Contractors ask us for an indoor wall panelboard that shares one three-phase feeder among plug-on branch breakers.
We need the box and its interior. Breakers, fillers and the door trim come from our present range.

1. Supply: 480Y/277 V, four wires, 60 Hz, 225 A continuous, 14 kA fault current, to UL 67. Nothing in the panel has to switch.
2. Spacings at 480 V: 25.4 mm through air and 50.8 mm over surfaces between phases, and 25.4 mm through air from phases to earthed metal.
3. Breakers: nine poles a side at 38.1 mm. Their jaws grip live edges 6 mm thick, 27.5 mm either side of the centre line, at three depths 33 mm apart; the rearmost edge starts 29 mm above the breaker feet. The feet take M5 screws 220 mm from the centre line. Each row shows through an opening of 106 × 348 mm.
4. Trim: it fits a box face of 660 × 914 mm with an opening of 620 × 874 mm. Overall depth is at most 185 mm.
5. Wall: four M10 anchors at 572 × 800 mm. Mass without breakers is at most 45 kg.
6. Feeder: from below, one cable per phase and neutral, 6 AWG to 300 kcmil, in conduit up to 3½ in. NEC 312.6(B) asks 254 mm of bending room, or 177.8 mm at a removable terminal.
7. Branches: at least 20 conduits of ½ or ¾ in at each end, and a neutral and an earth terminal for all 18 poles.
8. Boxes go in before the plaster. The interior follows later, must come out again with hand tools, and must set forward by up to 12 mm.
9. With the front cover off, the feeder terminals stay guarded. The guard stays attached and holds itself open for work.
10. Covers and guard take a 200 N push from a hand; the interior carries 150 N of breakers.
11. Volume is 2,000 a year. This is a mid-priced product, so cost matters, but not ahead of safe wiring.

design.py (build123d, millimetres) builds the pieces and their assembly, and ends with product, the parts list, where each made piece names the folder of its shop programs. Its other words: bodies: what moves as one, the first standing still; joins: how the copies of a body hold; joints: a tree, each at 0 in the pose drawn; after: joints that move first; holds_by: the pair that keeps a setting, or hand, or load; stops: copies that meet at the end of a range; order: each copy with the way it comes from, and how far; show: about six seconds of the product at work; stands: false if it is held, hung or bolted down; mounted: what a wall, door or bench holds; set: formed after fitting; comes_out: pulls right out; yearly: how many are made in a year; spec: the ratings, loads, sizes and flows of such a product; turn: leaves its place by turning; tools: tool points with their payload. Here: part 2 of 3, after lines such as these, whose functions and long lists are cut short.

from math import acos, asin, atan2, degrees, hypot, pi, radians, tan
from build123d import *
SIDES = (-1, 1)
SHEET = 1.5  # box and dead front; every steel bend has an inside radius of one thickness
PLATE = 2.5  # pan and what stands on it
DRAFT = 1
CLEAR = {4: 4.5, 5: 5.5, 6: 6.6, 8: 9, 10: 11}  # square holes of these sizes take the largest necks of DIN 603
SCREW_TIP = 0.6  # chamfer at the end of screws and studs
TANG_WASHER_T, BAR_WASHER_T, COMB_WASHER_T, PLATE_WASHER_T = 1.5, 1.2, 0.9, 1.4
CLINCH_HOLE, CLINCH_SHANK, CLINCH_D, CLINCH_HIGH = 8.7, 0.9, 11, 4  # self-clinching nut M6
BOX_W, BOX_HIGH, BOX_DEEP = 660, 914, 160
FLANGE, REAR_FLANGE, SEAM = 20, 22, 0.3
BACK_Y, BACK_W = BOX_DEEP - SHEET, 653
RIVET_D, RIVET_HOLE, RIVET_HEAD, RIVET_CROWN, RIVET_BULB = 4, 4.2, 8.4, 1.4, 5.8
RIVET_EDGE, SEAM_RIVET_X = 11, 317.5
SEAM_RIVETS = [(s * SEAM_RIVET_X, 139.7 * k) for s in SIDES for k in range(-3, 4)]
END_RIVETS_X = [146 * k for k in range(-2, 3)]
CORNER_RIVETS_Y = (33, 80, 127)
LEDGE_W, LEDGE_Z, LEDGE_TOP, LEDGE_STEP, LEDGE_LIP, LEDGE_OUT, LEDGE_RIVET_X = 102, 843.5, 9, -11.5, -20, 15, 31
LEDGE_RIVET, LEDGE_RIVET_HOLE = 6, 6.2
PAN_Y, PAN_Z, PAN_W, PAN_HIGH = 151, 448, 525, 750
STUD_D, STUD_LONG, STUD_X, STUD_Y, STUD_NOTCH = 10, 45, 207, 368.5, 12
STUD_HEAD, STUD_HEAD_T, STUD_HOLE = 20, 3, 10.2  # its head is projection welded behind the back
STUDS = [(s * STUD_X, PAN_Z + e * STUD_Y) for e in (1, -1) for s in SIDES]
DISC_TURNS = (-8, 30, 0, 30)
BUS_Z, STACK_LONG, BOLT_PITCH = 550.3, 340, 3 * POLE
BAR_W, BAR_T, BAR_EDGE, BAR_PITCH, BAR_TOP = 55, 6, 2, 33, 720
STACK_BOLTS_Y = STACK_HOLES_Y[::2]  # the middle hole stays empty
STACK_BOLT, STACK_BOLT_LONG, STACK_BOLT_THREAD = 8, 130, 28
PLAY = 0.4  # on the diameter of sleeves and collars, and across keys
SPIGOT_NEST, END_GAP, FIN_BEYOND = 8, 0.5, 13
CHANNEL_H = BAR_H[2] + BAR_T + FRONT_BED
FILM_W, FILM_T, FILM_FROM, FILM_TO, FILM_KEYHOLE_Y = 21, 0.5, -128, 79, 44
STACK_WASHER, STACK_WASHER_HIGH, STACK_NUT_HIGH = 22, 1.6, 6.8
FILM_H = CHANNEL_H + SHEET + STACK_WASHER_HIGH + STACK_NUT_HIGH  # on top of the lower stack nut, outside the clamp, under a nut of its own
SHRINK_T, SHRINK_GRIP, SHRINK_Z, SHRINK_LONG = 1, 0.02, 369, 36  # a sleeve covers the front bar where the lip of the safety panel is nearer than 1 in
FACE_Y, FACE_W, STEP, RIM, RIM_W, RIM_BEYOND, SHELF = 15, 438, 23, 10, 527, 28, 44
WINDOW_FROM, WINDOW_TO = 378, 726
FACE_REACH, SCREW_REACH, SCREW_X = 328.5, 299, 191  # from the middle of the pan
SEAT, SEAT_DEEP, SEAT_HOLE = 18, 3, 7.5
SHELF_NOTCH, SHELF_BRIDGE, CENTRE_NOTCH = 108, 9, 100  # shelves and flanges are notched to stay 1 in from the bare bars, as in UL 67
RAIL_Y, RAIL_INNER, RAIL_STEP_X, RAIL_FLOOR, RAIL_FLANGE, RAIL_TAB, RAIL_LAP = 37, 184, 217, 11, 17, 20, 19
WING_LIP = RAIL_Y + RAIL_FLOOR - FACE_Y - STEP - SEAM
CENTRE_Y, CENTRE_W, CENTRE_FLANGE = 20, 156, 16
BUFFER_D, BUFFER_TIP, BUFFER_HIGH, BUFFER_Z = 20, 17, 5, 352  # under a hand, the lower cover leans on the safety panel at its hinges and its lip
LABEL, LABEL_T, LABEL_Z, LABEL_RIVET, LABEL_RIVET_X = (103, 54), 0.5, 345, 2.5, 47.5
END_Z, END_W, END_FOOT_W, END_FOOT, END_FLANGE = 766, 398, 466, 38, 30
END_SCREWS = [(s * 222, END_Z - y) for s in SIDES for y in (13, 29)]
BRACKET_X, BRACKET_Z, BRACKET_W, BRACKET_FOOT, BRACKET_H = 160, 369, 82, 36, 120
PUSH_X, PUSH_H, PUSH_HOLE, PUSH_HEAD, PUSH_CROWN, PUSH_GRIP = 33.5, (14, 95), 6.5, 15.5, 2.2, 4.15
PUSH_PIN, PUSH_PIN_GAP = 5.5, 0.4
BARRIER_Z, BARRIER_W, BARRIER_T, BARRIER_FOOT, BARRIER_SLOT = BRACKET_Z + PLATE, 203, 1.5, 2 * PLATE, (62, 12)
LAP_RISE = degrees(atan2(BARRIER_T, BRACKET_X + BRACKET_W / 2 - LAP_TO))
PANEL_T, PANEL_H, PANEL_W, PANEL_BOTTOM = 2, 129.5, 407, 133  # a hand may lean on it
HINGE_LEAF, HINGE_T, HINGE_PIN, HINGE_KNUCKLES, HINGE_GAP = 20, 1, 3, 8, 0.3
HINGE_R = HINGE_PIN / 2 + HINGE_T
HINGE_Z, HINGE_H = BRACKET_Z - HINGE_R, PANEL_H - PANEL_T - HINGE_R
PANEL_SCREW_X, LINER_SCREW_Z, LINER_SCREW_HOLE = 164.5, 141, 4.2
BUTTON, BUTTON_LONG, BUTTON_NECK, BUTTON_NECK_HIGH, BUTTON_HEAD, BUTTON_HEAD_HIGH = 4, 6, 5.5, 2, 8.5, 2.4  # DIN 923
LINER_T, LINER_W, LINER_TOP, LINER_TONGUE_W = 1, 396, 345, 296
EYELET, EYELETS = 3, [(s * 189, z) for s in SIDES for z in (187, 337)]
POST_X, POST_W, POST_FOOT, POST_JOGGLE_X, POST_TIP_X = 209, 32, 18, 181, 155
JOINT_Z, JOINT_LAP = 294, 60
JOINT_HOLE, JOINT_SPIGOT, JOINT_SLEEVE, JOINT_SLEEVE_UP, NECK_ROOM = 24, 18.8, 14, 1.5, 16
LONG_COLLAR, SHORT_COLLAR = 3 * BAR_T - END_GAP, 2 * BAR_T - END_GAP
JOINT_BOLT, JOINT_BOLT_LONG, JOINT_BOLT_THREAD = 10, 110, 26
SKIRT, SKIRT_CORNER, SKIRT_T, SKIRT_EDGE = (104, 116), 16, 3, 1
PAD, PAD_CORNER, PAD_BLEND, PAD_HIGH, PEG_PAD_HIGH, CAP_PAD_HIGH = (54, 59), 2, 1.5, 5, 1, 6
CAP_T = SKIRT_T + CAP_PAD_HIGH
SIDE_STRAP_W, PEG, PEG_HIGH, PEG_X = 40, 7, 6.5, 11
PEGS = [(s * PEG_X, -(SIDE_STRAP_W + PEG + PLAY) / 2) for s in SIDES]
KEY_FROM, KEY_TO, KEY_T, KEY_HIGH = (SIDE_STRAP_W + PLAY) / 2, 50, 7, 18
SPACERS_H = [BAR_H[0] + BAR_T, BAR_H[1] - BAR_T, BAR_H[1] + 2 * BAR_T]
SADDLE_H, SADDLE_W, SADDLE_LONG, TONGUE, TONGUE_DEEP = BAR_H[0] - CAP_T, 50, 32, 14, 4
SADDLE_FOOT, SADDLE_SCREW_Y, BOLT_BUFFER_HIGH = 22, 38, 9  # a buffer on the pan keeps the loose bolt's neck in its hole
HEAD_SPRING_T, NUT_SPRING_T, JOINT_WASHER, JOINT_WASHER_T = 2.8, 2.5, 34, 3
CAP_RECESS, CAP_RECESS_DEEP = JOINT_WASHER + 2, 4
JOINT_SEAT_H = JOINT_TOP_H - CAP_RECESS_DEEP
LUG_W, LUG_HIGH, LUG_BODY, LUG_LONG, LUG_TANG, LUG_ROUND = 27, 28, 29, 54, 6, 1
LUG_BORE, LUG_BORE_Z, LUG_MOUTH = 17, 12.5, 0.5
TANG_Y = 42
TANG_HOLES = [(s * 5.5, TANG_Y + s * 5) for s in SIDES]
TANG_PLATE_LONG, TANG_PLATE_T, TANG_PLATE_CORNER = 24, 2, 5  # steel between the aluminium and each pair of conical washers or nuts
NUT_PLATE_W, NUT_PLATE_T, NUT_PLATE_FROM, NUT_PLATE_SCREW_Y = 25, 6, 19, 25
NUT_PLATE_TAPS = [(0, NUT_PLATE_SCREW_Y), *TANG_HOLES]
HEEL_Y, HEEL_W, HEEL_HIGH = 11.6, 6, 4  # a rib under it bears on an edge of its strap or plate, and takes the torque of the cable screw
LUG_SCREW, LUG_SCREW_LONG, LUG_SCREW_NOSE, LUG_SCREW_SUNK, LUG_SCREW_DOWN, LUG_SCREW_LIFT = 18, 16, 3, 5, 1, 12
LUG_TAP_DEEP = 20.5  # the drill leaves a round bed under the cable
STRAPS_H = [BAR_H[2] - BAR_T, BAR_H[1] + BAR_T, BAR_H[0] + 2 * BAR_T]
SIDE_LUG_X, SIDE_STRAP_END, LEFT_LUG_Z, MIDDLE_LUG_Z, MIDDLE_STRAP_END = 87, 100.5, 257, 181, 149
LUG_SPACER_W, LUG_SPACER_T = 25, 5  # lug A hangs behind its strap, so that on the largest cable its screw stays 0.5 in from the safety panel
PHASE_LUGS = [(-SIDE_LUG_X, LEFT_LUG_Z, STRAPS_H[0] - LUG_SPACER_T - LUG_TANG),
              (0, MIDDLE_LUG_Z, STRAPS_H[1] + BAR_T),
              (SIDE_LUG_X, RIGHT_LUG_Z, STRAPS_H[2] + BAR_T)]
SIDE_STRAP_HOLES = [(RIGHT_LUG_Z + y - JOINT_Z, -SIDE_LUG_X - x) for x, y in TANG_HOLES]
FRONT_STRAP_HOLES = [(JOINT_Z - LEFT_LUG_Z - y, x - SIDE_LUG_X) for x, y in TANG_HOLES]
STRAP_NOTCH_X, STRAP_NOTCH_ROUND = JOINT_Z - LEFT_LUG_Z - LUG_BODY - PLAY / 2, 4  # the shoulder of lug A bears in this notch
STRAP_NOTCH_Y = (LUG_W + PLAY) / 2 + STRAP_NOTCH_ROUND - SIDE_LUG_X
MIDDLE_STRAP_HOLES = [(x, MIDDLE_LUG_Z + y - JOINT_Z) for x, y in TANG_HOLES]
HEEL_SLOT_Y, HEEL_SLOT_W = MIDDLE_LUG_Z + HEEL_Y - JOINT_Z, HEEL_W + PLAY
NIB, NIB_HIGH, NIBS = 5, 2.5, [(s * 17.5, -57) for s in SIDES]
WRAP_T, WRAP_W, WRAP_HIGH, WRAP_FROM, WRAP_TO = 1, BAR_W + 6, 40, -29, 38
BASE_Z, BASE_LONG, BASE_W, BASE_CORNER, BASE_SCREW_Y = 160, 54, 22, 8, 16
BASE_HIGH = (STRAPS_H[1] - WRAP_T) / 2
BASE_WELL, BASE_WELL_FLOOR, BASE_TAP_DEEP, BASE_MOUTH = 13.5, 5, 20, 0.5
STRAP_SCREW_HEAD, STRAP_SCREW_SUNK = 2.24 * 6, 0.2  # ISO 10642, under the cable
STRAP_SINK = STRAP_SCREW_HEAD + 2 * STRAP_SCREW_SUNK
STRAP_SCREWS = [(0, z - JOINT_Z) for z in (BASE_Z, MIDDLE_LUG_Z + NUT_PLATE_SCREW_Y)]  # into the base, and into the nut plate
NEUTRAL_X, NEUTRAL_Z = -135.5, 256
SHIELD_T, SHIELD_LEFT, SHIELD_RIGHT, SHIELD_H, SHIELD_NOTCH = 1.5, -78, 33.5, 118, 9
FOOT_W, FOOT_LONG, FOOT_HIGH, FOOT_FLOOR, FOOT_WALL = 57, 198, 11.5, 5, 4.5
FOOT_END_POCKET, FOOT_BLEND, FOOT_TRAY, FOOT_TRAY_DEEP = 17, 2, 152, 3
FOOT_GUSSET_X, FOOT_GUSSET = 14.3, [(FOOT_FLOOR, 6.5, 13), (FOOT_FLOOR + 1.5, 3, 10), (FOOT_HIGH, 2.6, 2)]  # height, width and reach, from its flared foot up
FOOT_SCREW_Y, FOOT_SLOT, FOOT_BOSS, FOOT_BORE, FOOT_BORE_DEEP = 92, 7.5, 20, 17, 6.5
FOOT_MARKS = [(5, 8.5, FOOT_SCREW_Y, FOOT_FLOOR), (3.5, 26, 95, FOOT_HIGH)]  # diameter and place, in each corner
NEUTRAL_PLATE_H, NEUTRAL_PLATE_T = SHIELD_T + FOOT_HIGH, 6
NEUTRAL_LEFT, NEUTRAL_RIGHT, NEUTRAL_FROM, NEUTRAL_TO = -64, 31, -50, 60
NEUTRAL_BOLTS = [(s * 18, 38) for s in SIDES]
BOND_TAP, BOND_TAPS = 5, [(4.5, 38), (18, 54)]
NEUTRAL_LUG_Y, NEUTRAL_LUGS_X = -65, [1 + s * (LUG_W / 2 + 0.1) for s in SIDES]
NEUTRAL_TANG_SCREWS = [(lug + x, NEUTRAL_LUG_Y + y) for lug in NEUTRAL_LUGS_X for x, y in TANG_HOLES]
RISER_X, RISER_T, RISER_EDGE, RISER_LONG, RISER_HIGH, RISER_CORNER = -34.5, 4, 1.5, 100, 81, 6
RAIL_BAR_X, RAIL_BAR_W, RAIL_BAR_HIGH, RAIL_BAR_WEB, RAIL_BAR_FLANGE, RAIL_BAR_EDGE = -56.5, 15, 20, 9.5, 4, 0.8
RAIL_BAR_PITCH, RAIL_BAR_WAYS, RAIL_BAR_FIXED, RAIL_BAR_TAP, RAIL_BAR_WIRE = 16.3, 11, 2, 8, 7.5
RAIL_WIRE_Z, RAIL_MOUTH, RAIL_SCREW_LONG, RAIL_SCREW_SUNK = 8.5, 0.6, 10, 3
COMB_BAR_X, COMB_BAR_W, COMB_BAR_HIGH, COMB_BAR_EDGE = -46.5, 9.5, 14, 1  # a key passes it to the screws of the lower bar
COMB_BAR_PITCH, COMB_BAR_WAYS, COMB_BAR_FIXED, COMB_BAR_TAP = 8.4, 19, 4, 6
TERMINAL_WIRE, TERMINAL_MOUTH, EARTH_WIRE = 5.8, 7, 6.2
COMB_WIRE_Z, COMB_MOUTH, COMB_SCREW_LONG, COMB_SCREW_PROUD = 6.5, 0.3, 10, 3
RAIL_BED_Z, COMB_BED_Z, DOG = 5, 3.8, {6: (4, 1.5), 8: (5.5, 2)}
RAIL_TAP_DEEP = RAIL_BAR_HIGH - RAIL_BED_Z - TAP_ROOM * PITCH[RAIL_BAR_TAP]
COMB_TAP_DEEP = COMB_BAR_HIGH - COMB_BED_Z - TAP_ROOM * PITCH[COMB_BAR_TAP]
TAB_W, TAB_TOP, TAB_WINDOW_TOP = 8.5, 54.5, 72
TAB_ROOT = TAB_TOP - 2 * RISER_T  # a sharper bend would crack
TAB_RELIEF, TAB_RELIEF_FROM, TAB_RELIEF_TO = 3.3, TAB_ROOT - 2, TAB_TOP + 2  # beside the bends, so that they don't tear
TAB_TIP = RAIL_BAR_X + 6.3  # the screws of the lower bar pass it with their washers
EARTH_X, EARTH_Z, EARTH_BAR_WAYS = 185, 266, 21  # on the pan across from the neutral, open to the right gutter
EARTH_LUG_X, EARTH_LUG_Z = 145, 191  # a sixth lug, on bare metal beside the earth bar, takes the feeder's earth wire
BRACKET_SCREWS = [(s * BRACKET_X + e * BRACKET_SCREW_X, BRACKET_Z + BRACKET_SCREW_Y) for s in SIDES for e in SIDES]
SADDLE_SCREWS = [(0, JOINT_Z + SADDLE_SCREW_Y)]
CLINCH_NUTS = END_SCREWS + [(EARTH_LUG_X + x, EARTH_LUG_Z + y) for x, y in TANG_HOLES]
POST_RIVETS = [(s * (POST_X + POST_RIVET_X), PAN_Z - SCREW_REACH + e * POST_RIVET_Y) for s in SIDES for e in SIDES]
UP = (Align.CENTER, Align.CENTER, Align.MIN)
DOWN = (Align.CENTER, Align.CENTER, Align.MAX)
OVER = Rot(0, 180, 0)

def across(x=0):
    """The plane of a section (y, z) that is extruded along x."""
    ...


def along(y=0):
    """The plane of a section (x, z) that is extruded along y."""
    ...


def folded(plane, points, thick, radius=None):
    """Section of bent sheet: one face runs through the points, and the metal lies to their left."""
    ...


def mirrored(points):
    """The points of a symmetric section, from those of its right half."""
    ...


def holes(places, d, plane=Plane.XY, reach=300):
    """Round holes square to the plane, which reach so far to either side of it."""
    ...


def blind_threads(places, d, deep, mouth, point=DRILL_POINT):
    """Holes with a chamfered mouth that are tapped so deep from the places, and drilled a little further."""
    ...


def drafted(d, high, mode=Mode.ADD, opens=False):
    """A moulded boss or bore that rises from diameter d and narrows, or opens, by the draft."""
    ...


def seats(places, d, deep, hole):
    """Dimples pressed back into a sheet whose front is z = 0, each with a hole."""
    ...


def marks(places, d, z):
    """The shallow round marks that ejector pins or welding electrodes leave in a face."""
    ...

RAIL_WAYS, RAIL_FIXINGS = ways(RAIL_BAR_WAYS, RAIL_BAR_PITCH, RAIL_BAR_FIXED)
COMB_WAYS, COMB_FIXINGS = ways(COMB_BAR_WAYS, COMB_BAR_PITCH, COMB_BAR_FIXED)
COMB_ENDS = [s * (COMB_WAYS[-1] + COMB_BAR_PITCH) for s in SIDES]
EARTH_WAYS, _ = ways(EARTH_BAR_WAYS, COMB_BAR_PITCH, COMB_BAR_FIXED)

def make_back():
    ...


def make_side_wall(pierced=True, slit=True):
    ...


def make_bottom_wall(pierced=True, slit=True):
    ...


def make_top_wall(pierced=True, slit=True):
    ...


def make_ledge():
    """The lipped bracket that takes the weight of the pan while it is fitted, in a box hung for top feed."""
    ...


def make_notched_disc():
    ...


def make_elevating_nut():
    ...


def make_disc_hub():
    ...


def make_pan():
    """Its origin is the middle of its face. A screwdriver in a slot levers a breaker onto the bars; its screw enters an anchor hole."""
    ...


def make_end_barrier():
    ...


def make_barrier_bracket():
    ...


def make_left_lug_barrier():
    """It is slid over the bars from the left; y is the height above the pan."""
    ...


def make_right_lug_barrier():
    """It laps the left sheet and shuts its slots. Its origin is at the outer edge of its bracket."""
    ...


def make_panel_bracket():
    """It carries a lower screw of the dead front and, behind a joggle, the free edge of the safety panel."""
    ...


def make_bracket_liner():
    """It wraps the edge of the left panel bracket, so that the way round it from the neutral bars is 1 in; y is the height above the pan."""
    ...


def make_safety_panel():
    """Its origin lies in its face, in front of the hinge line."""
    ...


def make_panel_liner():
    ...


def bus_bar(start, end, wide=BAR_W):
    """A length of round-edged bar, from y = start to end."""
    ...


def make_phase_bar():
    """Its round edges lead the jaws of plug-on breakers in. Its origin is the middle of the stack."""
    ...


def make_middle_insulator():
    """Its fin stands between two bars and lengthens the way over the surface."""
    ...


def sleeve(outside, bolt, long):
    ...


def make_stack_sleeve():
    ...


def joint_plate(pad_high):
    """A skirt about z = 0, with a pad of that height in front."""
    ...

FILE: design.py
def make_joint_insulator():
    """Its collar lines half the hole of the middle phase. At its back, a side strap lies between pegs and a ledge, and two keys flank the bar."""
    blank, front, back = joint_plate(PAD_HIGH), SKIRT_T / 2 + PAD_HIGH, Plane(OVER).offset(SKIRT_T / 2)
    tip = BAR_T - SKIRT_T / 2 - PEG_PAD_HIGH - LONG_COLLAR
    with BuildPart() as insulator:
        add(blank)
        with BuildSketch(back):
            RectangleRounded(*PAD, PAD_CORNER)
        extrude(amount=PEG_PAD_HIGH, taper=5 * DRAFT)
        with Locations(back), Locations(*PEGS):
            drafted(PEG, PEG_HIGH)
        with BuildSketch(back):
            with Locations(*[(s * (BAR_W + KEY_T) / 2, KEY_FROM) for s in SIDES]):
                RectangleRounded(KEY_T, KEY_TO - KEY_FROM, PAD_CORNER, align=(Align.CENTER, Align.MIN))
        extrude(amount=KEY_HIGH, taper=DRAFT)
        with BuildSketch(back):
            with Locations((0, KEY_FROM)):
                Rectangle(BAR_W + KEY_T, KEY_T, align=(Align.CENTER, Align.MIN))
        extrude(amount=PEG_HIGH, taper=DRAFT)
        with Locations((0, 0, front)):
            drafted(JOINT_HOLE - PLAY, SHORT_COLLAR)
        with Locations(back.offset(PEG_PAD_HIGH - BAR_T)):  # a spigot in a well, over which the collar of a cap goes
            drafted(JOINT_HOLE - PLAY, BAR_T, Mode.SUBTRACT, opens=True)
            drafted(JOINT_SPIGOT, LONG_COLLAR)
        with Locations((0, 0, tip)):
            drafted(JOINT_SLEEVE + PLAY, front + SHORT_COLLAR - tip, Mode.SUBTRACT, opens=True)
    return insulator.part


def end_cap(recess, deep):
    """Its collar lines the hole of an outer phase, and takes the spigot of an insulator. Its back has a recess."""
    blank = joint_plate(CAP_PAD_HIGH)
    with BuildPart() as cap:
        add(blank)
        with Locations((0, 0, SKIRT_T / 2 + CAP_PAD_HIGH)):
            drafted(JOINT_HOLE - PLAY, LONG_COLLAR)
            drafted(JOINT_SPIGOT - PLAY / 2, LONG_COLLAR, Mode.SUBTRACT, opens=True)
        with Locations((0, 0, -SKIRT_T / 2)):
            drafted(JOINT_SLEEVE + PLAY, CAP_T, Mode.SUBTRACT, opens=True)
            drafted(recess, deep, Mode.SUBTRACT)
    return cap.part


def make_joint_cap():
    """The rear cap, with room for the corners of the bolt's neck."""
    return end_cap(NECK_ROOM, JOINT_SLEEVE_UP)


def make_front_cap():
    return end_cap(CAP_RECESS, CAP_RECESS_DEEP)


def make_joint_spacer():
    with BuildPart() as spacer:
        bus_bar(-JOINT_LAP / 2, JOINT_LAP / 2)
        holes([(0, 0)], JOINT_HOLE)
    return spacer.part


def make_joint_sleeve():
    """It is shut in between the square neck of the bolt and the washer."""
    return sleeve(JOINT_SLEEVE, JOINT_BOLT, JOINT_SEAT_H - END_GAP - SADDLE_H - JOINT_SLEEVE_UP)


def make_anti_turn_bracket():
    """Its square hole holds the joint bolt. One leg has a tongue in a slot of the pan; the foot of the other is screwed on bare metal and earths the bolt."""
    half = SADDLE_W / 2
    with BuildPart() as bracket:
        section = [(half + SADDLE_FOOT, PLATE), (half, PLATE), (half, SADDLE_H), (-half, SADDLE_H), (-half, 0)]
        extrude(folded(along(), section, PLATE), SADDLE_LONG / 2, both=True)
        with Locations((PLATE / 2 - half, 0)):
            Box(PLATE, TONGUE, TONGUE_DEEP, align=DOWN)
        Box(CLEAR[JOINT_BOLT], CLEAR[JOINT_BOLT], SADDLE_H, align=UP, mode=Mode.SUBTRACT)
        holes([(SADDLE_SCREW_Y, 0)], CLEAR[6])
    return bracket.part


def make_side_strap():
    """It lies across the rear bar and carries lug C beside the joint. Its origin is on the joint bolt."""
    with BuildPart() as strap:
        bus_bar(-SIDE_STRAP_END, BAR_W / 2, SIDE_STRAP_W)
        holes([(0, 0)], JOINT_HOLE)
        holes(SIDE_STRAP_HOLES, CLEAR[6])
    return strap.part


def make_front_strap():
    """It lies across the front bar. Lug A hangs behind it, and stands up through its notch."""
    with BuildPart() as strap:
        bus_bar(-SIDE_STRAP_END, BAR_W / 2, SIDE_STRAP_W)
        holes([(0, 0)], JOINT_HOLE)
        holes(FRONT_STRAP_HOLES, CLEAR[6])
        with BuildSketch():
            with Locations((STRAP_NOTCH_X, STRAP_NOTCH_Y)):
                RectangleRounded(SIDE_STRAP_W, 2 * LUG_W, STRAP_NOTCH_ROUND, align=(Align.MIN, Align.MAX))
        extrude(amount=BAR_T, mode=Mode.SUBTRACT)
    return strap.part


def make_middle_strap():
    """It runs straight down from the middle bar to its lug."""
    with BuildPart() as strap:
        bus_bar(MIDDLE_STRAP_END - JOINT_Z, JOINT_LAP / 2)
        holes([(0, 0)], JOINT_HOLE)
        holes(MIDDLE_STRAP_HOLES, CLEAR[6])
        with BuildSketch():
            with Locations((0, HEEL_SLOT_Y)):  # for the heel of its lug, below the way of the current
                SlotCenterToCenter(LUG_W, HEEL_SLOT_W)
        extrude(amount=BAR_T, mode=Mode.SUBTRACT)
        with Locations(*NIBS):  # half sheared from behind
            Cylinder(NIB / 2, BAR_T + NIB_HIGH, align=UP)
            Cylinder(NIB / 2, NIB_HIGH, align=UP, mode=Mode.SUBTRACT)
        with Locations(Plane.XY.offset(BAR_T)), Locations(*STRAP_SCREWS):
            CounterSinkHole(CLEAR[6] / 2, STRAP_SINK / 2, counter_sink_angle=90)
    return strap.part


def make_strap_base(tapped=True):
    """Two stand one on the other and take the pull of the cable off the long middle strap."""
    with BuildPart() as base:
        with BuildSketch():
            RectangleRounded(BASE_W, BASE_LONG, BASE_CORNER)
        extrude(amount=BASE_HIGH, taper=DRAFT)
        with GridLocations(0, 2 * BASE_SCREW_Y, 1, 2):  # the heads of its screws lie deep in wells, away from the strap
            drafted(CLEAR[6], BASE_WELL_FLOOR, Mode.SUBTRACT, opens=True)
            with Locations((0, 0, BASE_WELL_FLOOR)):
                drafted(BASE_WELL, BASE_HIGH, Mode.SUBTRACT, opens=True)
        if tapped:
            blind_threads([(0, 0, BASE_HIGH)], 6, BASE_TAP_DEEP, BASE_MOUTH, point=118)
    return base.part


def make_strap_sheet():
    """A trough round the mouth of the middle lug. It is trapped under the strap and covers the wells of the base."""
    with BuildPart() as sheet:
        section = mirrored([(WRAP_W / 2, 0), (WRAP_W / 2, WRAP_HIGH)])
        extrude(folded(along((WRAP_FROM + WRAP_TO) / 2), section, WRAP_T, 2 * WRAP_T), (WRAP_TO - WRAP_FROM) / 2, both=True)
        holes([(0, 0)], CLEAR[6])
    return sheet.part


def make_lug():
    """A slice of extrusion; the cable enters at y = 0."""
    with BuildPart() as lug:
        with BuildSketch(across()) as section:
            Polygon((0, 0), (LUG_LONG, 0), (LUG_LONG, LUG_TANG), (LUG_BODY, LUG_TANG), (LUG_BODY, LUG_HIGH), (0, LUG_HIGH), align=None)
            fillet(section.vertices(), LUG_ROUND)
            with Locations((HEEL_Y, 0)):
                RectangleRounded(HEEL_W, 2 * HEEL_HIGH, LUG_ROUND)
        extrude(amount=LUG_W / 2, both=True)
        with Locations(along()), Locations((0, LUG_BORE_Z)):
            CounterSinkHole(LUG_BORE / 2, LUG_BORE / 2 + LUG_MOUTH, LUG_BODY + LUG_ROUND, 90)
        blind_threads([(0, LUG_BODY / 2, LUG_HIGH)], LUG_SCREW, LUG_TAP_DEEP, LUG_MOUTH, point=180)
        holes(TANG_HOLES, CLEAR[6])
    return lug.part


def make_lug_spacer():
    """A length of round-edged bar that lies on the tang of a lug, and shares its origin."""
    with BuildPart() as spacer:
        with BuildSketch(across()):
            with Locations((LUG_BODY + END_GAP, 0)):
                RectangleRounded(LUG_SPACER_W, LUG_SPACER_T, LUG_ROUND, align=Align.MIN)
        extrude(amount=LUG_W / 2, both=True)
        holes(TANG_HOLES, CLEAR[6])
    return spacer.part


def make_tang_plate():
    """One flat washer for both bolts of a lug, which stand too close for two wide ones. It shares the lug's origin."""
    with BuildPart() as plate:
        with BuildSketch():
            with Locations((0, TANG_Y)):
                RectangleRounded(LUG_W, TANG_PLATE_LONG, TANG_PLATE_CORNER)
        extrude(amount=TANG_PLATE_T)
        holes(TANG_HOLES, CLEAR[6])
    return plate.part


def make_nut_plate():
    """It takes the bolts of lug B. A sunk screw keeps it on the back of the middle strap while the lug is off."""
    with BuildPart() as plate:
        with BuildSketch():
            with Locations((0, NUT_PLATE_FROM)):
                Rectangle(NUT_PLATE_W, LUG_LONG - NUT_PLATE_FROM, align=(Align.CENTER, Align.MIN))
        extrude(amount=NUT_PLATE_T)
        holes(NUT_PLATE_TAPS, 6)
    return plate.part


# ---------------------------------------------------------------- neutral

def foot_slots():
    """The open slots for the two screws that hold the neutral on the pan."""
    with BuildSketch() as slots:
        with GridLocations(0, 2 * FOOT_SCREW_Y + FOOT_SLOT, 1, 2):
            SlotCenterToCenter(FOOT_SLOT, FOOT_SLOT, rotation=90)
    return slots.sketch


def make_neutral_shield():
    with BuildPart() as shield:
        extrude(folded(along(), [(SHIELD_LEFT, 0), (SHIELD_RIGHT, 0), (SHIELD_RIGHT, SHIELD_H)], SHIELD_T), FOOT_LONG / 2, both=True)
        with Locations((SHIELD_LEFT, -FOOT_LONG / 2)):  # a notch lets the panel bracket run straight to the pan
            Box(SHIELD_NOTCH, SHIELD_NOTCH, SHIELD_T, align=Align.MIN, mode=Mode.SUBTRACT)
        extrude(foot_slots(), SHIELD_T, mode=Mode.SUBTRACT)
    return shield.part


def make_neutral_base():
    top, inside, pocket = Plane.XY.offset(FOOT_HIGH), FOOT_W - 2 * FOOT_WALL, FOOT_LONG / 2 - FOOT_END_POCKET
    with BuildPart() as base:
        with BuildSketch():
            Rectangle(FOOT_W, FOOT_LONG)
        extrude(amount=FOOT_HIGH, taper=DRAFT)
        with BuildSketch(top):
            with GridLocations(0, FOOT_LONG, 1, 2):
                RectangleRounded(inside, 2 * FOOT_END_POCKET, FOOT_BLEND + 1)
        extrude(amount=FOOT_FLOOR - FOOT_HIGH, taper=5 * DRAFT, mode=Mode.SUBTRACT)
        floor = base.edges().filter_by_position(Axis.Z, FOOT_FLOOR - 0.1, FOOT_FLOOR + 0.1)
        fillet(floor.sort_by(Axis.Y)[1:-1], FOOT_BLEND)
        with BuildSketch(top):
            Rectangle(inside, FOOT_TRAY)
            with Locations((0, NEUTRAL_BOLTS[0][1])):
                Rectangle(FOOT_W, FOOT_BOSS, mode=Mode.SUBTRACT)
        extrude(amount=-FOOT_TRAY_DEEP, taper=5 * DRAFT, mode=Mode.SUBTRACT)
        for z, wide, reach in FOOT_GUSSET:
            with BuildSketch(Plane.XY.offset(z)):
                with Locations((FOOT_GUSSET_X, pocket - 1)):
                    Rectangle(wide, reach + 1, align=(Align.CENTER, Align.MIN))
        gusset = loft(ruled=True)
        mirror([gusset, mirror(gusset, Plane.YZ)], Plane.XZ)
        extrude(foot_slots(), FOOT_HIGH, taper=-DRAFT, mode=Mode.SUBTRACT)
        with Locations(*NEUTRAL_BOLTS):  # the heads lie sunk over the shield
            drafted(FOOT_BORE, FOOT_BORE_DEEP, Mode.SUBTRACT)
            drafted(CLEAR[8], FOOT_HIGH, Mode.SUBTRACT)
        for d, x, y, z in FOOT_MARKS:
            marks([(s * x, e * y) for s in SIDES for e in SIDES], d, z)
    return base.part


def make_neutral_plate():
    with BuildPart() as plate:
        with BuildSketch(across(NEUTRAL_LEFT)):
            with Locations((NEUTRAL_FROM, 0)):
                RectangleRounded(NEUTRAL_TO - NEUTRAL_FROM, NEUTRAL_PLATE_T, BAR_EDGE, align=Align.MIN)
        extrude(amount=NEUTRAL_RIGHT - NEUTRAL_LEFT)
        holes(NEUTRAL_BOLTS, 8)
        holes(NEUTRAL_TANG_SCREWS, 6)
        holes([(RAIL_BAR_X, y) for y in RAIL_FIXINGS], 6)
        holes(BOND_TAPS, BOND_TAP)  # for a bonding strap, fitted only at a service entrance
    return plate.part


def riser_section():
    return folded(along(), [(NEUTRAL_LEFT, 0), (RISER_X, 0), (RISER_X, RISER_HIGH)], RISER_T)


def make_neutral_riser():
    """An angle of half-hard copper. Two tabs, lanced out of its upright leg, carry and feed the terminal bar."""
    with BuildPart() as riser:
        extrude(riser_section(), RISER_LONG / 2, both=True)
        fillet(riser.faces().filter_by(Axis.Y).edges().filter_by(lambda edge: edge.length > 1.1 * RISER_T), RISER_EDGE)
        with BuildSketch(across()):
            RectangleRounded(RISER_LONG, 2 * RISER_HIGH, RISER_CORNER)
        extrude(amount=NEUTRAL_LEFT, mode=Mode.INTERSECT)
        for wide, low, high in ((TAB_W, TAB_ROOT, TAB_WINDOW_TOP), (TAB_W + 2 * TAB_RELIEF, TAB_RELIEF_FROM, TAB_RELIEF_TO)):
            with Locations(*[(RISER_X, y, low) for y in COMB_FIXINGS]):
                Box(2 * RISER_T, wide, high - low, align=UP, mode=Mode.SUBTRACT)
        for y in COMB_FIXINGS:
            extrude(folded(along(y), [(RISER_X, TAB_ROOT - RISER_T), (RISER_X, TAB_TOP), (TAB_TIP, TAB_TOP)], RISER_T), TAB_W / 2, both=True)
        holes([(RAIL_BAR_X, y) for y in RAIL_FIXINGS], CLEAR[6], reach=RISER_T)
        holes([(COMB_BAR_X, y) for y in COMB_FIXINGS], 4, Plane.XY.offset(TAB_TOP), RISER_T)
    return riser.part

def make_neutral_bar():
    """The lower bar, of I section, for branch neutrals of 14 to 3 AWG."""
    half, web = RAIL_BAR_W / 2, RAIL_BAR_WEB / 2
    upper = RAIL_BAR_HIGH - RAIL_BAR_FLANGE
    with BuildPart() as bar:
        with BuildSketch(along()) as section:
            Polygon(*mirrored([(half, 0), (half, RAIL_BAR_FLANGE), (web, RAIL_BAR_FLANGE), (web, upper), (half, upper), (half, RAIL_BAR_HIGH)]), align=None)
            fillet(section.vertices(), RAIL_BAR_EDGE)
        extrude(amount=RAIL_BAR_WAYS * RAIL_BAR_PITCH / 2, both=True)
        holes([(y, RAIL_WIRE_Z) for y in RAIL_WAYS + RAIL_FIXINGS], RAIL_BAR_WIRE, across())
        blind_threads([(0, y, RAIL_BAR_HIGH) for y in RAIL_WAYS], RAIL_BAR_TAP, RAIL_TAP_DEEP, RAIL_MOUTH, point=180)
        holes([(0, y) for y in RAIL_FIXINGS], CLEAR[6])
    return bar.part


def comb_section():
    with BuildSketch(along()) as section:
        RectangleRounded(COMB_BAR_W, COMB_BAR_HIGH, COMB_BAR_EDGE, align=(Align.CENTER, Align.MIN))
    return section.sketch


def comb_bar(rows, wire, half):
    """A bar with two fixing holes, and in each row a wire hole with a thread across it."""
    extrude(comb_section(), half, both=True)
    blind_threads([(0, y, COMB_BAR_HIGH) for y in rows], COMB_BAR_TAP, COMB_TAP_DEEP, COMB_MOUTH, point=180)
    holes([Location((y, COMB_WIRE_Z), 90) for y in rows], wire, across(), COMB_BAR_W)
    holes([(0, y) for y in COMB_FIXINGS], CLEAR[4])


def make_terminal_bar():
    """The upper neutral bar, for 14 to 6 AWG. Each end is cut through the middle of a way."""
    rows = COMB_WAYS + COMB_ENDS
    with BuildPart() as bar:
        comb_bar(rows, TERMINAL_WIRE, COMB_ENDS[1])
        with Locations(*[Pos(s * COMB_BAR_W / 2, y, COMB_WIRE_Z) * Rot(0, 90 * s, 0) for s in SIDES for y in rows]):
            Cone(TERMINAL_MOUTH / 2 - 1, TERMINAL_MOUTH / 2, 1, align=DOWN, mode=Mode.SUBTRACT)
    return bar.part


def make_earth_bar():
    """It has a way for the earth wire of each pole, and one to spare."""
    with BuildPart() as bar:
        comb_bar(EARTH_WAYS, EARTH_WIRE, EARTH_WAYS[-1] + COMB_BAR_PITCH)
    return bar.part


# ---------------------------------------------------------------- dead front

def end_cover(face):
    """A raised face of that height, with a shelf toward the breakers at y = 0 and a sunk, rimmed border on its other sides."""
    flat, rim_x, rim_y = FACE_W / 2 - 2 * SHEET, RIM_W / 2 - SHEET, face + RIM_BEYOND - SHEET
    with BuildPart() as cover:
        section = [(rim_y, RIM - STEP), (rim_y, -STEP), (face, -STEP), (face, 0), (0, 0), (0, -SHELF)]
        extrude(folded(across(), section, SHEET), flat, both=True)
        section = mirrored([(FACE_W / 2, 0), (FACE_W / 2, -STEP), (FACE_W / 2 + RIM, -STEP)])[::-1]
        extrude(folded(along(face / 2), section, SHEET), face / 2 - 2 * SHEET, both=True)
        long, root, inner, outer = rim_y - SHEET, FACE_W / 2 + SHEET, flat + SEAM, rim_x - SHEET  # each wing runs on to fill its corner of the border
        wing = extrude(folded(along(long), [(rim_x, RIM - STEP), (rim_x, -STEP), (root, -STEP)], SHEET), long - 2 * SHEET)
        lip = extrude(folded(across(root), [(RIM, -STEP), (0, -STEP), (0, -STEP - WING_LIP)], SHEET), outer - root)  # it shuts the step to the side rail
        section = [(rim_y, RIM - STEP), (rim_y, -STEP), (face + SHEET, -STEP)]
        corner = extrude(folded(across((inner + outer) / 2), section, SHEET), (outer - inner) / 2, both=True)
        mirror([wing, lip, corner], Plane.YZ)
        with Locations((0, 0, -SHELF_BRIDGE)):  # room for the bus stack
            Box(SHELF_NOTCH, 4 * SHEET, SHELF, align=DOWN, mode=Mode.SUBTRACT)
        seats([(s * SCREW_X, face - FACE_REACH + SCREW_REACH) for s in SIDES], SEAT, SEAT_DEEP, SEAT_HOLE)
    return cover.part


def make_top_cover():
    return end_cover(PAN_Z + FACE_REACH - WINDOW_TO)


def make_lower_cover():
    blank = end_cover(WINDOW_FROM - PAN_Z + FACE_REACH)
    with BuildPart() as cover:
        add(blank)
        holes([(s * LABEL_RIVET_X, WINDOW_FROM - LABEL_Z) for s in SIDES], LABEL_RIVET + 0.1)
    return cover.part


def make_side_rail():
    """Its floor laps behind the end covers, and a tab at each end is spot welded to their shelves."""
    half, step, rim = (WINDOW_TO - WINDOW_FROM) / 2, RAIL_STEP_X - RAIL_INNER, RIM_W / 2 - SHEET - RAIL_INNER
    edge = RAIL_Y - FACE_Y - STEP + RIM
    with BuildPart() as rail:
        section = [(rim, edge), (rim, -RAIL_FLOOR), (step, -RAIL_FLOOR), (step, 0), (0, 0), (0, -RAIL_FLANGE)]
        extrude(folded(along(), section, SHEET), half - SEAM, both=True)
        extrude(folded(along(), [*section[:2], (rim - RIM, -RAIL_FLOOR)], SHEET), half + 2 * SHEET - SEAM, both=True)  # its rim meets theirs
        with Locations(((step + rim) / 2, 0, -RAIL_FLOOR)):
            Box(rim - step - 4 * SHEET, 2 * (half + RAIL_LAP), SHEET, align=DOWN)
        with Locations(*[(step / 2, s * half) for s in SIDES]):  # bend reliefs
            Box(step - 4 * SHEET, 5 * SHEET, 2 * SHEET, mode=Mode.SUBTRACT)
        tabs = mirrored([(half, 0), (half, -RAIL_TAB)])[::-1]
        extrude(folded(across(step / 2), tabs, SHEET), step / 2 - 3 * SHEET, both=True)
    return rail.part


def make_centre_cover():
    half = (WINDOW_TO - WINDOW_FROM) / 2
    with BuildPart() as cover:
        extrude(folded(along(), mirrored([(CENTRE_W / 2, 0), (CENTRE_W / 2, -CENTRE_FLANGE)])[::-1], SHEET), half - 2 * SHEET, both=True)
        extrude(folded(across(), mirrored([(half, 0), (half, -CENTRE_FLANGE)])[::-1], SHEET), CENTRE_W / 2 - 2 * SHEET, both=True)
        with GridLocations(0, 2 * half, 1, 2):  # over the bars the end flanges are cut away, and the face runs on to the shelf, where it is tacked from behind
            Box(CENTRE_NOTCH, 5 * SHEET, CENTRE_FLANGE, align=DOWN, mode=Mode.SUBTRACT)
        Box(CENTRE_NOTCH - 2 * SHEET, 2 * half, SHEET, align=DOWN)
    return cover.part


def make_rating_plate():
    with BuildPart() as plate:
        with BuildSketch():
            RectangleRounded(*LABEL, 1)
        extrude(amount=LABEL_T)
        holes([(s * LABEL_RIVET_X, 0) for s in SIDES], LABEL_RIVET + 0.1)
    return plate.part


# ---------------------------------------------------------------- standard parts

# thread, length, head diameter, head height, kind
SLOTTED = {
    "Cover screw": (6, 12, 14.5, 3.5, "truss head"),
    "Bracket screw": (6, 8, 12, 4.5, "round head"),
    "Neutral base screw": (6, 12, 12, 4.5, "round head"),
    "Strap base screw": (6, 45, 12, 3.6, "pan head"),  # a round head would come within 1 in of the middle strap
    "Panel screw": (5, 8, 9.5, 3, "pan head"),
    "Neutral bar screw": (6, 35, 11, 4.5, "round head"),
    "Earth bar screw": (4, 20, 7, 2.6, "cheese head"),
    "Terminal bar screw": (4, 20, 7, 2.6, "cheese head"),
}
# bore, outside, thickness, standard; tightened, they keep part of their cone, but are drawn flat
CONICAL = {
    "Disc spring": (16.4, 32, HEAD_SPRING_T, "NF E 25-511"),
    "Joint spring washer": (10.5, 23, NUT_SPRING_T, "DIN 6796"),
    "Stack washer": (8.2, STACK_WASHER, STACK_WASHER_HIGH, "NF E 25-511"),
    "Neutral spring washer": (8.2, 16, PLATE_WASHER_T, "NF E 25-511"),
    "Tang washer": (6.4, 14, TANG_WASHER_T, "DIN 6796"),
    "Neutral bar washer": (6.1, 12, BAR_WASHER_T, "NF E 25-511"),
    "Bar washer": (4.1, 8, COMB_WASHER_T, "NF E 25-511"),
}


def domed_head(d, high, rim):
    with BuildSketch(Plane.XZ) as section:
        with BuildLine():
            Polyline((0, high), (0, 0), (d / 2, 0), (d / 2, rim))
            TangentArc((0, high), (d / 2, rim), tangent=(1, 0))
        make_face()
    revolve(section.sketch, Axis.Z)


def shank(d, long, tip=SCREW_TIP):
    with BuildSketch(Plane.XZ) as section:
        Polygon((0, 0), (0, -long), (d / 2 - tip, -long), (d / 2, tip - long), (d / 2, 0), align=None)
    revolve(section.sketch, Axis.Z)


def dog_shank(d, long):
    """A shank that ends in the short dog point of ISO 4028, with its edge rounded so as not to nick the wire."""
    across_dog, dog = DOG[d]
    with BuildSketch(Plane.XZ) as section:
        Polygon((0, 0), (0, -long), (across_dog / 2, -long), (across_dog / 2, dog - long), (d / 2, dog + SCREW_TIP - long), (d / 2, 0), align=None)
        fillet(section.vertices().sort_by_distance((across_dog / 2, -long))[0], SCREW_TIP / 2)
    revolve(section.sketch, Axis.Z)


def hexagon(flats, z=0):
    with BuildSketch(Plane.XY.offset(z)) as section:
        RegularPolygon(flats / 2, 6, major_radius=False)
    return section.sketch


def make_slotted_screw(name):
    d, long, head, high, kind = SLOTTED[name]
    with BuildPart() as screw:
        domed_head(head, high, high * (0.3 if kind in ("truss head", "round head") else 0.7))
        shank(d, long)
        with Locations((0, 0, high / 2)):
            Box(head, d / 4, high, align=UP, mode=Mode.SUBTRACT)
    return screw.part


def make_set_screw(d, long, key, nose=None):
    with BuildPart() as screw:
        if nose:
            shank(d, long, nose)
        else:
            dog_shank(d, long)
        extrude(hexagon(key), -0.4 * long, mode=Mode.SUBTRACT)
    return screw.part


def make_slotted_set_screw(d, long):
    with BuildPart() as screw:
        dog_shank(d, long)
        chamfer(screw.edges().sort_by(Axis.Z)[-1], SCREW_TIP)
        Box(d, d / 5, d / 3, align=DOWN, mode=Mode.SUBTRACT)
    return screw.part


def make_shoulder_screw():
    with BuildPart() as screw:
        with Locations((0, 0, BUTTON_NECK_HIGH)):
            Cylinder(BUTTON_HEAD / 2, BUTTON_HEAD_HIGH, align=UP)
        fillet(screw.edges().sort_by(Axis.Z)[-1], SCREW_TIP)
        Cylinder(BUTTON_NECK / 2, BUTTON_NECK_HIGH, align=UP)
        shank(BUTTON, BUTTON_LONG)
        with Locations((0, 0, BUTTON_NECK_HIGH + BUTTON_HEAD_HIGH / 2)):
            Box(BUTTON_HEAD, BUTTON / 4, BUTTON_HEAD_HIGH, align=UP, mode=Mode.SUBTRACT)
    return screw.part


def make_cap_screw(d=6, long=16, head=10, key=5):
    with BuildPart() as screw:
        Cylinder(head / 2, d, align=UP)
        shank(d, long)
        extrude(hexagon(key, d), -0.55 * d, mode=Mode.SUBTRACT)
    return screw.part


def make_button_screw(d=8, long=16, head=14, high=4.4, key=5):
    with BuildPart() as screw:
        domed_head(head, high + 0.5, 0.7)
        split(bisect_by=Plane.XY.offset(high), keep=Keep.BOTTOM)
        shank(d, long)
        extrude(hexagon(key, high), -0.6 * high, mode=Mode.SUBTRACT)
    return screw.part


def make_countersunk_screw(d=6, long=20, key=4):
    with BuildPart() as screw:
        Cone(d / 2, STRAP_SCREW_HEAD / 2, (STRAP_SCREW_HEAD - d) / 2, align=DOWN)
        shank(d, long)
        extrude(hexagon(key), -0.44 * d, mode=Mode.SUBTRACT)
    return screw.part


def make_carriage_bolt(d, long, head, high, neck):
    with BuildPart() as bolt:
        domed_head(head, high, 0.5)
        Box(d, d, neck, align=DOWN)
        shank(d, long)
    return bolt.part


def make_nut(d, flats, high):
    with BuildPart() as nut:
        Cylinder(0.58 * flats, high, align=UP)
        chamfer(nut.edges().filter_by(GeomType.CIRCLE), 0.07 * flats)
        extrude(hexagon(flats), high, mode=Mode.INTERSECT)
        holes([(0, 0)], d)
    return nut.part


def make_clinch_nut():
    with BuildPart() as nut:
        Cylinder(CLINCH_D / 2, CLINCH_HIGH, align=UP)
        Cylinder(CLINCH_HOLE / 2, CLINCH_SHANK, align=DOWN)
        holes([(0, 0)], 6)
    return nut.part


def make_washer(bore, outside, thick):
    with BuildPart() as washer:
        Cylinder(outside / 2, thick, align=UP)
        holes([(0, 0)], bore)
    return washer.part


def make_stud():
    with BuildPart() as stud:
        Cylinder(STUD_D / 2, STUD_LONG, align=UP)
        chamfer(stud.edges().sort_by(Axis.Z)[-1], SCREW_TIP)
        Cylinder(STUD_HEAD / 2, STUD_HEAD_T, align=DOWN)
    return stud.part


def make_blind_rivet(grip):
    """As set, with the end of its mandrel."""
    r = RIVET_D / 2
    with BuildPart() as rivet:
        domed_head(RIVET_HEAD, RIVET_CROWN, 0.6)
        with BuildSketch(Plane.XZ):
            with BuildLine():
                Polyline((r, -grip), (r, 0), (0, 0), (0, -grip - 2.8 * r), (0.6 * r, -grip - 2.8 * r), (r, -grip - 2 * r))
                ThreePointArc((r, -grip - 2 * r), (RIVET_BULB / 2, -grip - 0.6 * r), (RIVET_BULB / 2 - 0.2, -grip))
                Line((RIVET_BULB / 2 - 0.2, -grip), (r, -grip))
            make_face()
        revolve(axis=Axis.Z)
    return rivet.part


def make_rivet(d, grip, head, high, bore=0, deep=10):
    """A solid, hollow or semi-tubular rivet as set, with a head at each end."""
    with BuildPart() as rivet:
        domed_head(head, high, 0.1 * high)
        mirror(about=Plane.XY.offset(-grip / 2))
        Cylinder(d / 2, grip, align=DOWN)
        if bore:
            holes([(0, 0)], bore, reach=deep)
    return rivet.part


def make_push_rivet():  # its springy, split shank is drawn solid
    r, grip = PUSH_HOLE / 2 - 0.05, PUSH_GRIP
    with BuildPart() as rivet:
        domed_head(PUSH_HEAD, PUSH_CROWN, 0.6)
        with BuildSketch(Plane.XZ):
            Polygon((0, 0), (0, -grip - 5), (r - 1, -grip - 5), (r + 0.7, -grip), (r, -grip), (r, 0), align=None)
        revolve(axis=Axis.Z)
        with BuildSketch(Plane.XY.offset(PUSH_CROWN)):  # the seam round its pin
            Circle(PUSH_PIN / 2 + PUSH_PIN_GAP)
            Circle(PUSH_PIN / 2, mode=Mode.SUBTRACT)
        extrude(amount=-PUSH_CROWN / 2, mode=Mode.SUBTRACT)
    return rivet.part


def make_buffer(high=BUFFER_HIGH):
    with BuildPart() as buffer:
        Cone(BUFFER_TIP / 2, BUFFER_D / 2, high, align=DOWN)
    return buffer.part


def make_bar_sleeve():
    """Heat-shrink tube, as it lies on a bar."""
    with BuildPart() as tube:
        with BuildSketch(along()):
            RectangleRounded(BAR_W + 2 * SHRINK_T, BAR_T + 2 * SHRINK_T, BAR_EDGE + SHRINK_T)
            RectangleRounded(BAR_W - 2 * SHRINK_GRIP, BAR_T - 2 * SHRINK_GRIP, BAR_EDGE - SHRINK_GRIP, mode=Mode.SUBTRACT)
        extrude(amount=SHRINK_LONG / 2, both=True)
    return tube.part


def make_hinge_leaf(fixed):
    """A leaf of a piano hinge about the x axis. The fixed one holds the pin and points back; the other hangs down."""
    knuckle = BRACKET_W / HINGE_KNUCKLES
    gaps = [((k + 0.5) * knuckle - BRACKET_W / 2, 0, 0) for k in range(fixed, HINGE_KNUCKLES, 2)]
    with BuildPart() as leaf:
        with BuildSketch(across()):
            Circle(HINGE_R)
            with Locations((HINGE_R, 0) if fixed else (0, HINGE_R)):
                Rectangle(*((HINGE_T, HINGE_LEAF) if fixed else (HINGE_LEAF, HINGE_T)), align=Align.MAX)
        extrude(amount=BRACKET_W / 2, both=True)
        with Locations(*gaps):
            Box(knuckle + HINGE_GAP, 2 * (HINGE_R + HINGE_GAP), 2 * (HINGE_R + HINGE_GAP), mode=Mode.SUBTRACT)
        if fixed:
            Cylinder(HINGE_PIN / 2 - 0.05, BRACKET_W, rotation=(0, 90, 0))
        else:
            holes([(0, 0)], HINGE_PIN, across())
    return leaf.part


# ---------------------------------------------------------------- places

FORWARD, BACKWARD = [0, -1, 0], [0, 1, 0]


def facing(x, y, z):
    """A piece that was built on its back, stood up to face the front."""
    return Pos(x, y, z) * Rot(90, 0, 0)


def on_pan(x, z, h=0):
    return facing(x, PAN_Y - h, z)


def on_neutral(x=0, y=0, h=0):
    return on_pan(NEUTRAL_X + x, NEUTRAL_Z + y, h)


RISER_H = NEUTRAL_PLATE_H + NEUTRAL_PLATE_T
LUGS = [*[on_pan(*place) for place in PHASE_LUGS], *[on_neutral(x, NEUTRAL_LUG_Y, RISER_H) for x in NEUTRAL_LUGS_X], on_pan(EARTH_LUG_X, EARTH_LUG_Z)]
FRONT_PLATES = [place * Pos(0, 0, LUG_TANG) for place in (LUGS[0] * Pos(0, 0, LUG_SPACER_T + BAR_T), *LUGS[1:])]
REAR_PLATES = [place * Pos(0, 0, -TANG_PLATE_T) for place in (LUGS[0], LUGS[2] * Pos(0, 0, -BAR_T))]
TANG_SEATS = [place * Pos(x, y, TANG_PLATE_T) for place in FRONT_PLATES for x, y in TANG_HOLES]
TANG_NUTS = [place * Pos(x, y) * OVER for place in REAR_PLATES for x, y in TANG_HOLES]
LUG_SCREWS = [place * Pos(0, LUG_BODY / 2, LUG_HIGH - LUG_SCREW_SUNK) for place in LUGS]
LOWER_BAR = on_neutral(RAIL_BAR_X, 0, RISER_H + RISER_T)
UPPER_BAR = on_neutral(COMB_BAR_X, 0, RISER_H + TAB_TOP)
EARTH_BAR = on_pan(EARTH_X, EARTH_Z)
COMB_SEATS = [bar * Pos(0, y, COMB_BAR_HIGH) for bar in (UPPER_BAR, EARTH_BAR) for y in COMB_FIXINGS]
TERMINAL_SCREWS = [bar * Pos(0, y, COMB_BAR_HIGH + COMB_SCREW_PROUD) for bar, rows in ((UPPER_BAR, COMB_WAYS), (EARTH_BAR, EARTH_WAYS)) for y in rows]
WAY_SCREWS = [LOWER_BAR * Pos(0, y, RAIL_BAR_HIGH - RAIL_SCREW_SUNK) for y in RAIL_WAYS]
JOINT_INSULATORS = [(STRAPS_H[2] + BAR_T + PEG_PAD_HIGH, Location()), (SPACERS_H[2] + BAR_T + PAD_HIGH, OVER)]
LEFT_BARRIER = Pos(0, PAN_Y, BARRIER_Z) * Rot(180, 0, 0)
RIGHT_BARRIER = LEFT_BARRIER * Pos(BRACKET_X + BRACKET_W / 2, 0, 0) * Rot(0, -LAP_RISE, 0)
PUSH_RIVETS = [sheet * Pos(x, h, -BARRIER_T) * OVER for sheet, x in ((LEFT_BARRIER, -BRACKET_X - PUSH_X), (RIGHT_BARRIER, PUSH_X - BRACKET_W / 2)) for h in PUSH_H]
COVER_SCREWS = [facing(s * SCREW_X, FACE_Y + SEAT_DEEP, PAN_Z + e * SCREW_REACH) for e in (1, -1) for s in SIDES]
PANEL_SCREWS = [on_pan(s * PANEL_SCREW_X, PAN_Z - SCREW_REACH, PANEL_H) for s in SIDES]
STACK_NUTS = [on_pan(0, BUS_Z + y, CHANNEL_H + SHEET) for y in STACK_BOLTS_Y]
STAY_SEAT = on_pan(0, BUS_Z + STACK_BOLTS_Y[0], FILM_H + FILM_T)
BOX_RIVETS = ([facing(x, BOX_DEEP, z) * OVER for z in (RIVET_EDGE, BOX_HIGH - RIVET_EDGE) for x in END_RIVETS_X]
              + [facing(x, BOX_DEEP + SHEET, BOX_HIGH / 2 + z) * OVER for x, z in SEAM_RIVETS]
              + [Pos(s * BOX_W / 2, y, z) * Rot(0, 90 * s, 0) for s in SIDES for z in (RIVET_EDGE, BOX_HIGH - RIVET_EDGE) for y in CORNER_RIVETS_Y])

if __name__ == "__main__":
    screw = {name: make_slotted_screw(name) for name in SLOTTED}
    spring = {name: make_washer(*sizes) for name, (*sizes, _) in CONICAL.items()}
    side_wall, stud, disc, hub, elevating_nut = make_side_wall(), make_stud(), make_notched_disc(), make_disc_hub(), make_elevating_nut()
    barrier_bracket, panel_bracket = make_barrier_bracket(), make_panel_bracket()
    phase_bar, middle_insulator, stack_sleeve = make_phase_bar(), make_middle_insulator(), make_stack_sleeve()
    joint_insulator, joint_spacer = make_joint_insulator(), make_joint_spacer()
    strap_base, lug, tang_plate, side_rail = make_strap_base(), make_lug(), make_tang_plate(), make_side_rail()
    box_rivet, bracket_rivet, push_rivet = make_blind_rivet(2 * SHEET), make_blind_rivet(2 * PLATE), make_push_rivet()
    eyelet, plate_rivet = make_rivet(EYELET, PANEL_T + LINER_T, 4.5, 0.6, 2), make_rivet(LABEL_RIVET, LABEL_T + SHEET, 4.4, 1.5)
    fixed_leaf, moving_leaf, buffer = make_hinge_leaf(True), make_hinge_leaf(False), make_buffer()
    stack_bolt, stack_nut = make_carriage_bolt(STACK_BOLT, STACK_BOLT_LONG, 20, 4.5, 5), make_nut(STACK_BOLT, 13, STACK_NUT_HIGH)
    lug_screw, way_screw = make_set_screw(LUG_SCREW, LUG_SCREW_LONG, 8, LUG_SCREW_NOSE), make_set_screw(RAIL_BAR_TAP, RAIL_SCREW_LONG, 4)
    tang_screw, plate_screw, strap_screw = make_cap_screw(), make_button_screw(), make_countersunk_screw()
    tang_bolt, spacer_bolt, tang_nut, clinch_nut = make_cap_screw(long=25), make_cap_screw(long=30), make_nut(6, 10, 5.2), make_clinch_nut()
    terminal_screw, ledge_rivet = make_slotted_set_screw(COMB_BAR_TAP, COMB_SCREW_LONG), make_rivet(LEDGE_RIVET, 2 * SHEET, 11, 1.5, 4.5, SHEET)
    window_z = (WINDOW_FROM + WINDOW_TO) / 2

    assembly = Compound(children=[
        facing(0, BACK_Y, BOX_HIGH / 2) * make_back(),  # Back-1
        Location() * make_bottom_wall(),  # Bottom wall-1
        Pos(0, 0, BOX_HIGH) * OVER * make_top_wall(),  # Top wall-1
        *[Pos(s * BOX_W / 2, 0, BOX_HIGH / 2) * Rot(0, -90 * s, 0) * side_wall for s in SIDES],  # Side wall
        facing(0, BACK_Y, LEDGE_Z) * make_ledge(),  # Ledge-1
        *[facing(s * LEDGE_RIVET_X, BACK_Y - SHEET, LEDGE_Z) * ledge_rivet for s in SIDES],  # Ledge rivet
        *[place * box_rivet for place in BOX_RIVETS],  # Box rivet
        *[facing(x, BOX_DEEP, z) * stud for x, z in STUDS],  # Stud
        *[facing(x, BACK_Y, z) * Rot(0, 0, turn) * elevating_nut for (x, z), turn in zip(STUDS, DISC_TURNS)],  # Elevating nut
        *[on_pan(x, z) * Rot(0, 0, turn) * disc for (x, z), turn in zip(STUDS, DISC_TURNS)],  # Notched disc
        *[on_pan(x, z, PLATE) * hub for x, z in STUDS],  # Disc hub

        on_pan(0, PAN_Z) * make_pan(),  # Pan-1
        *[on_pan(x, z, -PLATE) * OVER * clinch_nut for x, z in CLINCH_NUTS],  # Clinch nut
        on_pan(0, END_Z) * make_end_barrier(),  # End barrier-1
        *[on_pan(s * BRACKET_X, BRACKET_Z) * barrier_bracket for s in SIDES],  # Barrier bracket
        *[on_pan(x, z, PLATE) * Rot(0, 0, -30) * screw["Bracket screw"] for x, z in END_SCREWS + BRACKET_SCREWS + SADDLE_SCREWS],  # Bracket screw
        LEFT_BARRIER * make_left_lug_barrier(),  # Left lug barrier-1
        RIGHT_BARRIER * make_right_lug_barrier(),  # Right lug barrier-1
        *[place * push_rivet for place in PUSH_RIVETS],  # Push rivet
        *[on_pan(s * POST_X, PAN_Z - SCREW_REACH) * Rot(0, 0, 90 - 90 * s) * panel_bracket for s in SIDES],  # Panel bracket
        on_pan(0, PAN_Z - SCREW_REACH) * across(PLATE - POST_X).location * make_bracket_liner(),  # Bracket liner-1
        *[on_pan(x, z, -PLATE) * OVER * bracket_rivet for x, z in POST_RIVETS],  # Bracket rivet
        *[on_pan(s * BRACKET_X, HINGE_Z, HINGE_H) * fixed_leaf for s in SIDES],  # Fixed hinge leaf
        *[on_pan(s * BRACKET_X, HINGE_Z, HINGE_H) * moving_leaf for s in SIDES],  # Moving hinge leaf
        on_pan(0, HINGE_Z, PANEL_H) * make_safety_panel(),  # Safety panel-1
        on_pan(0, HINGE_Z, PANEL_H - PANEL_T) * make_panel_liner(),  # Panel liner-1
        *[on_pan(x, z, PANEL_H) * eyelet for x, z in EYELETS],  # Liner rivet
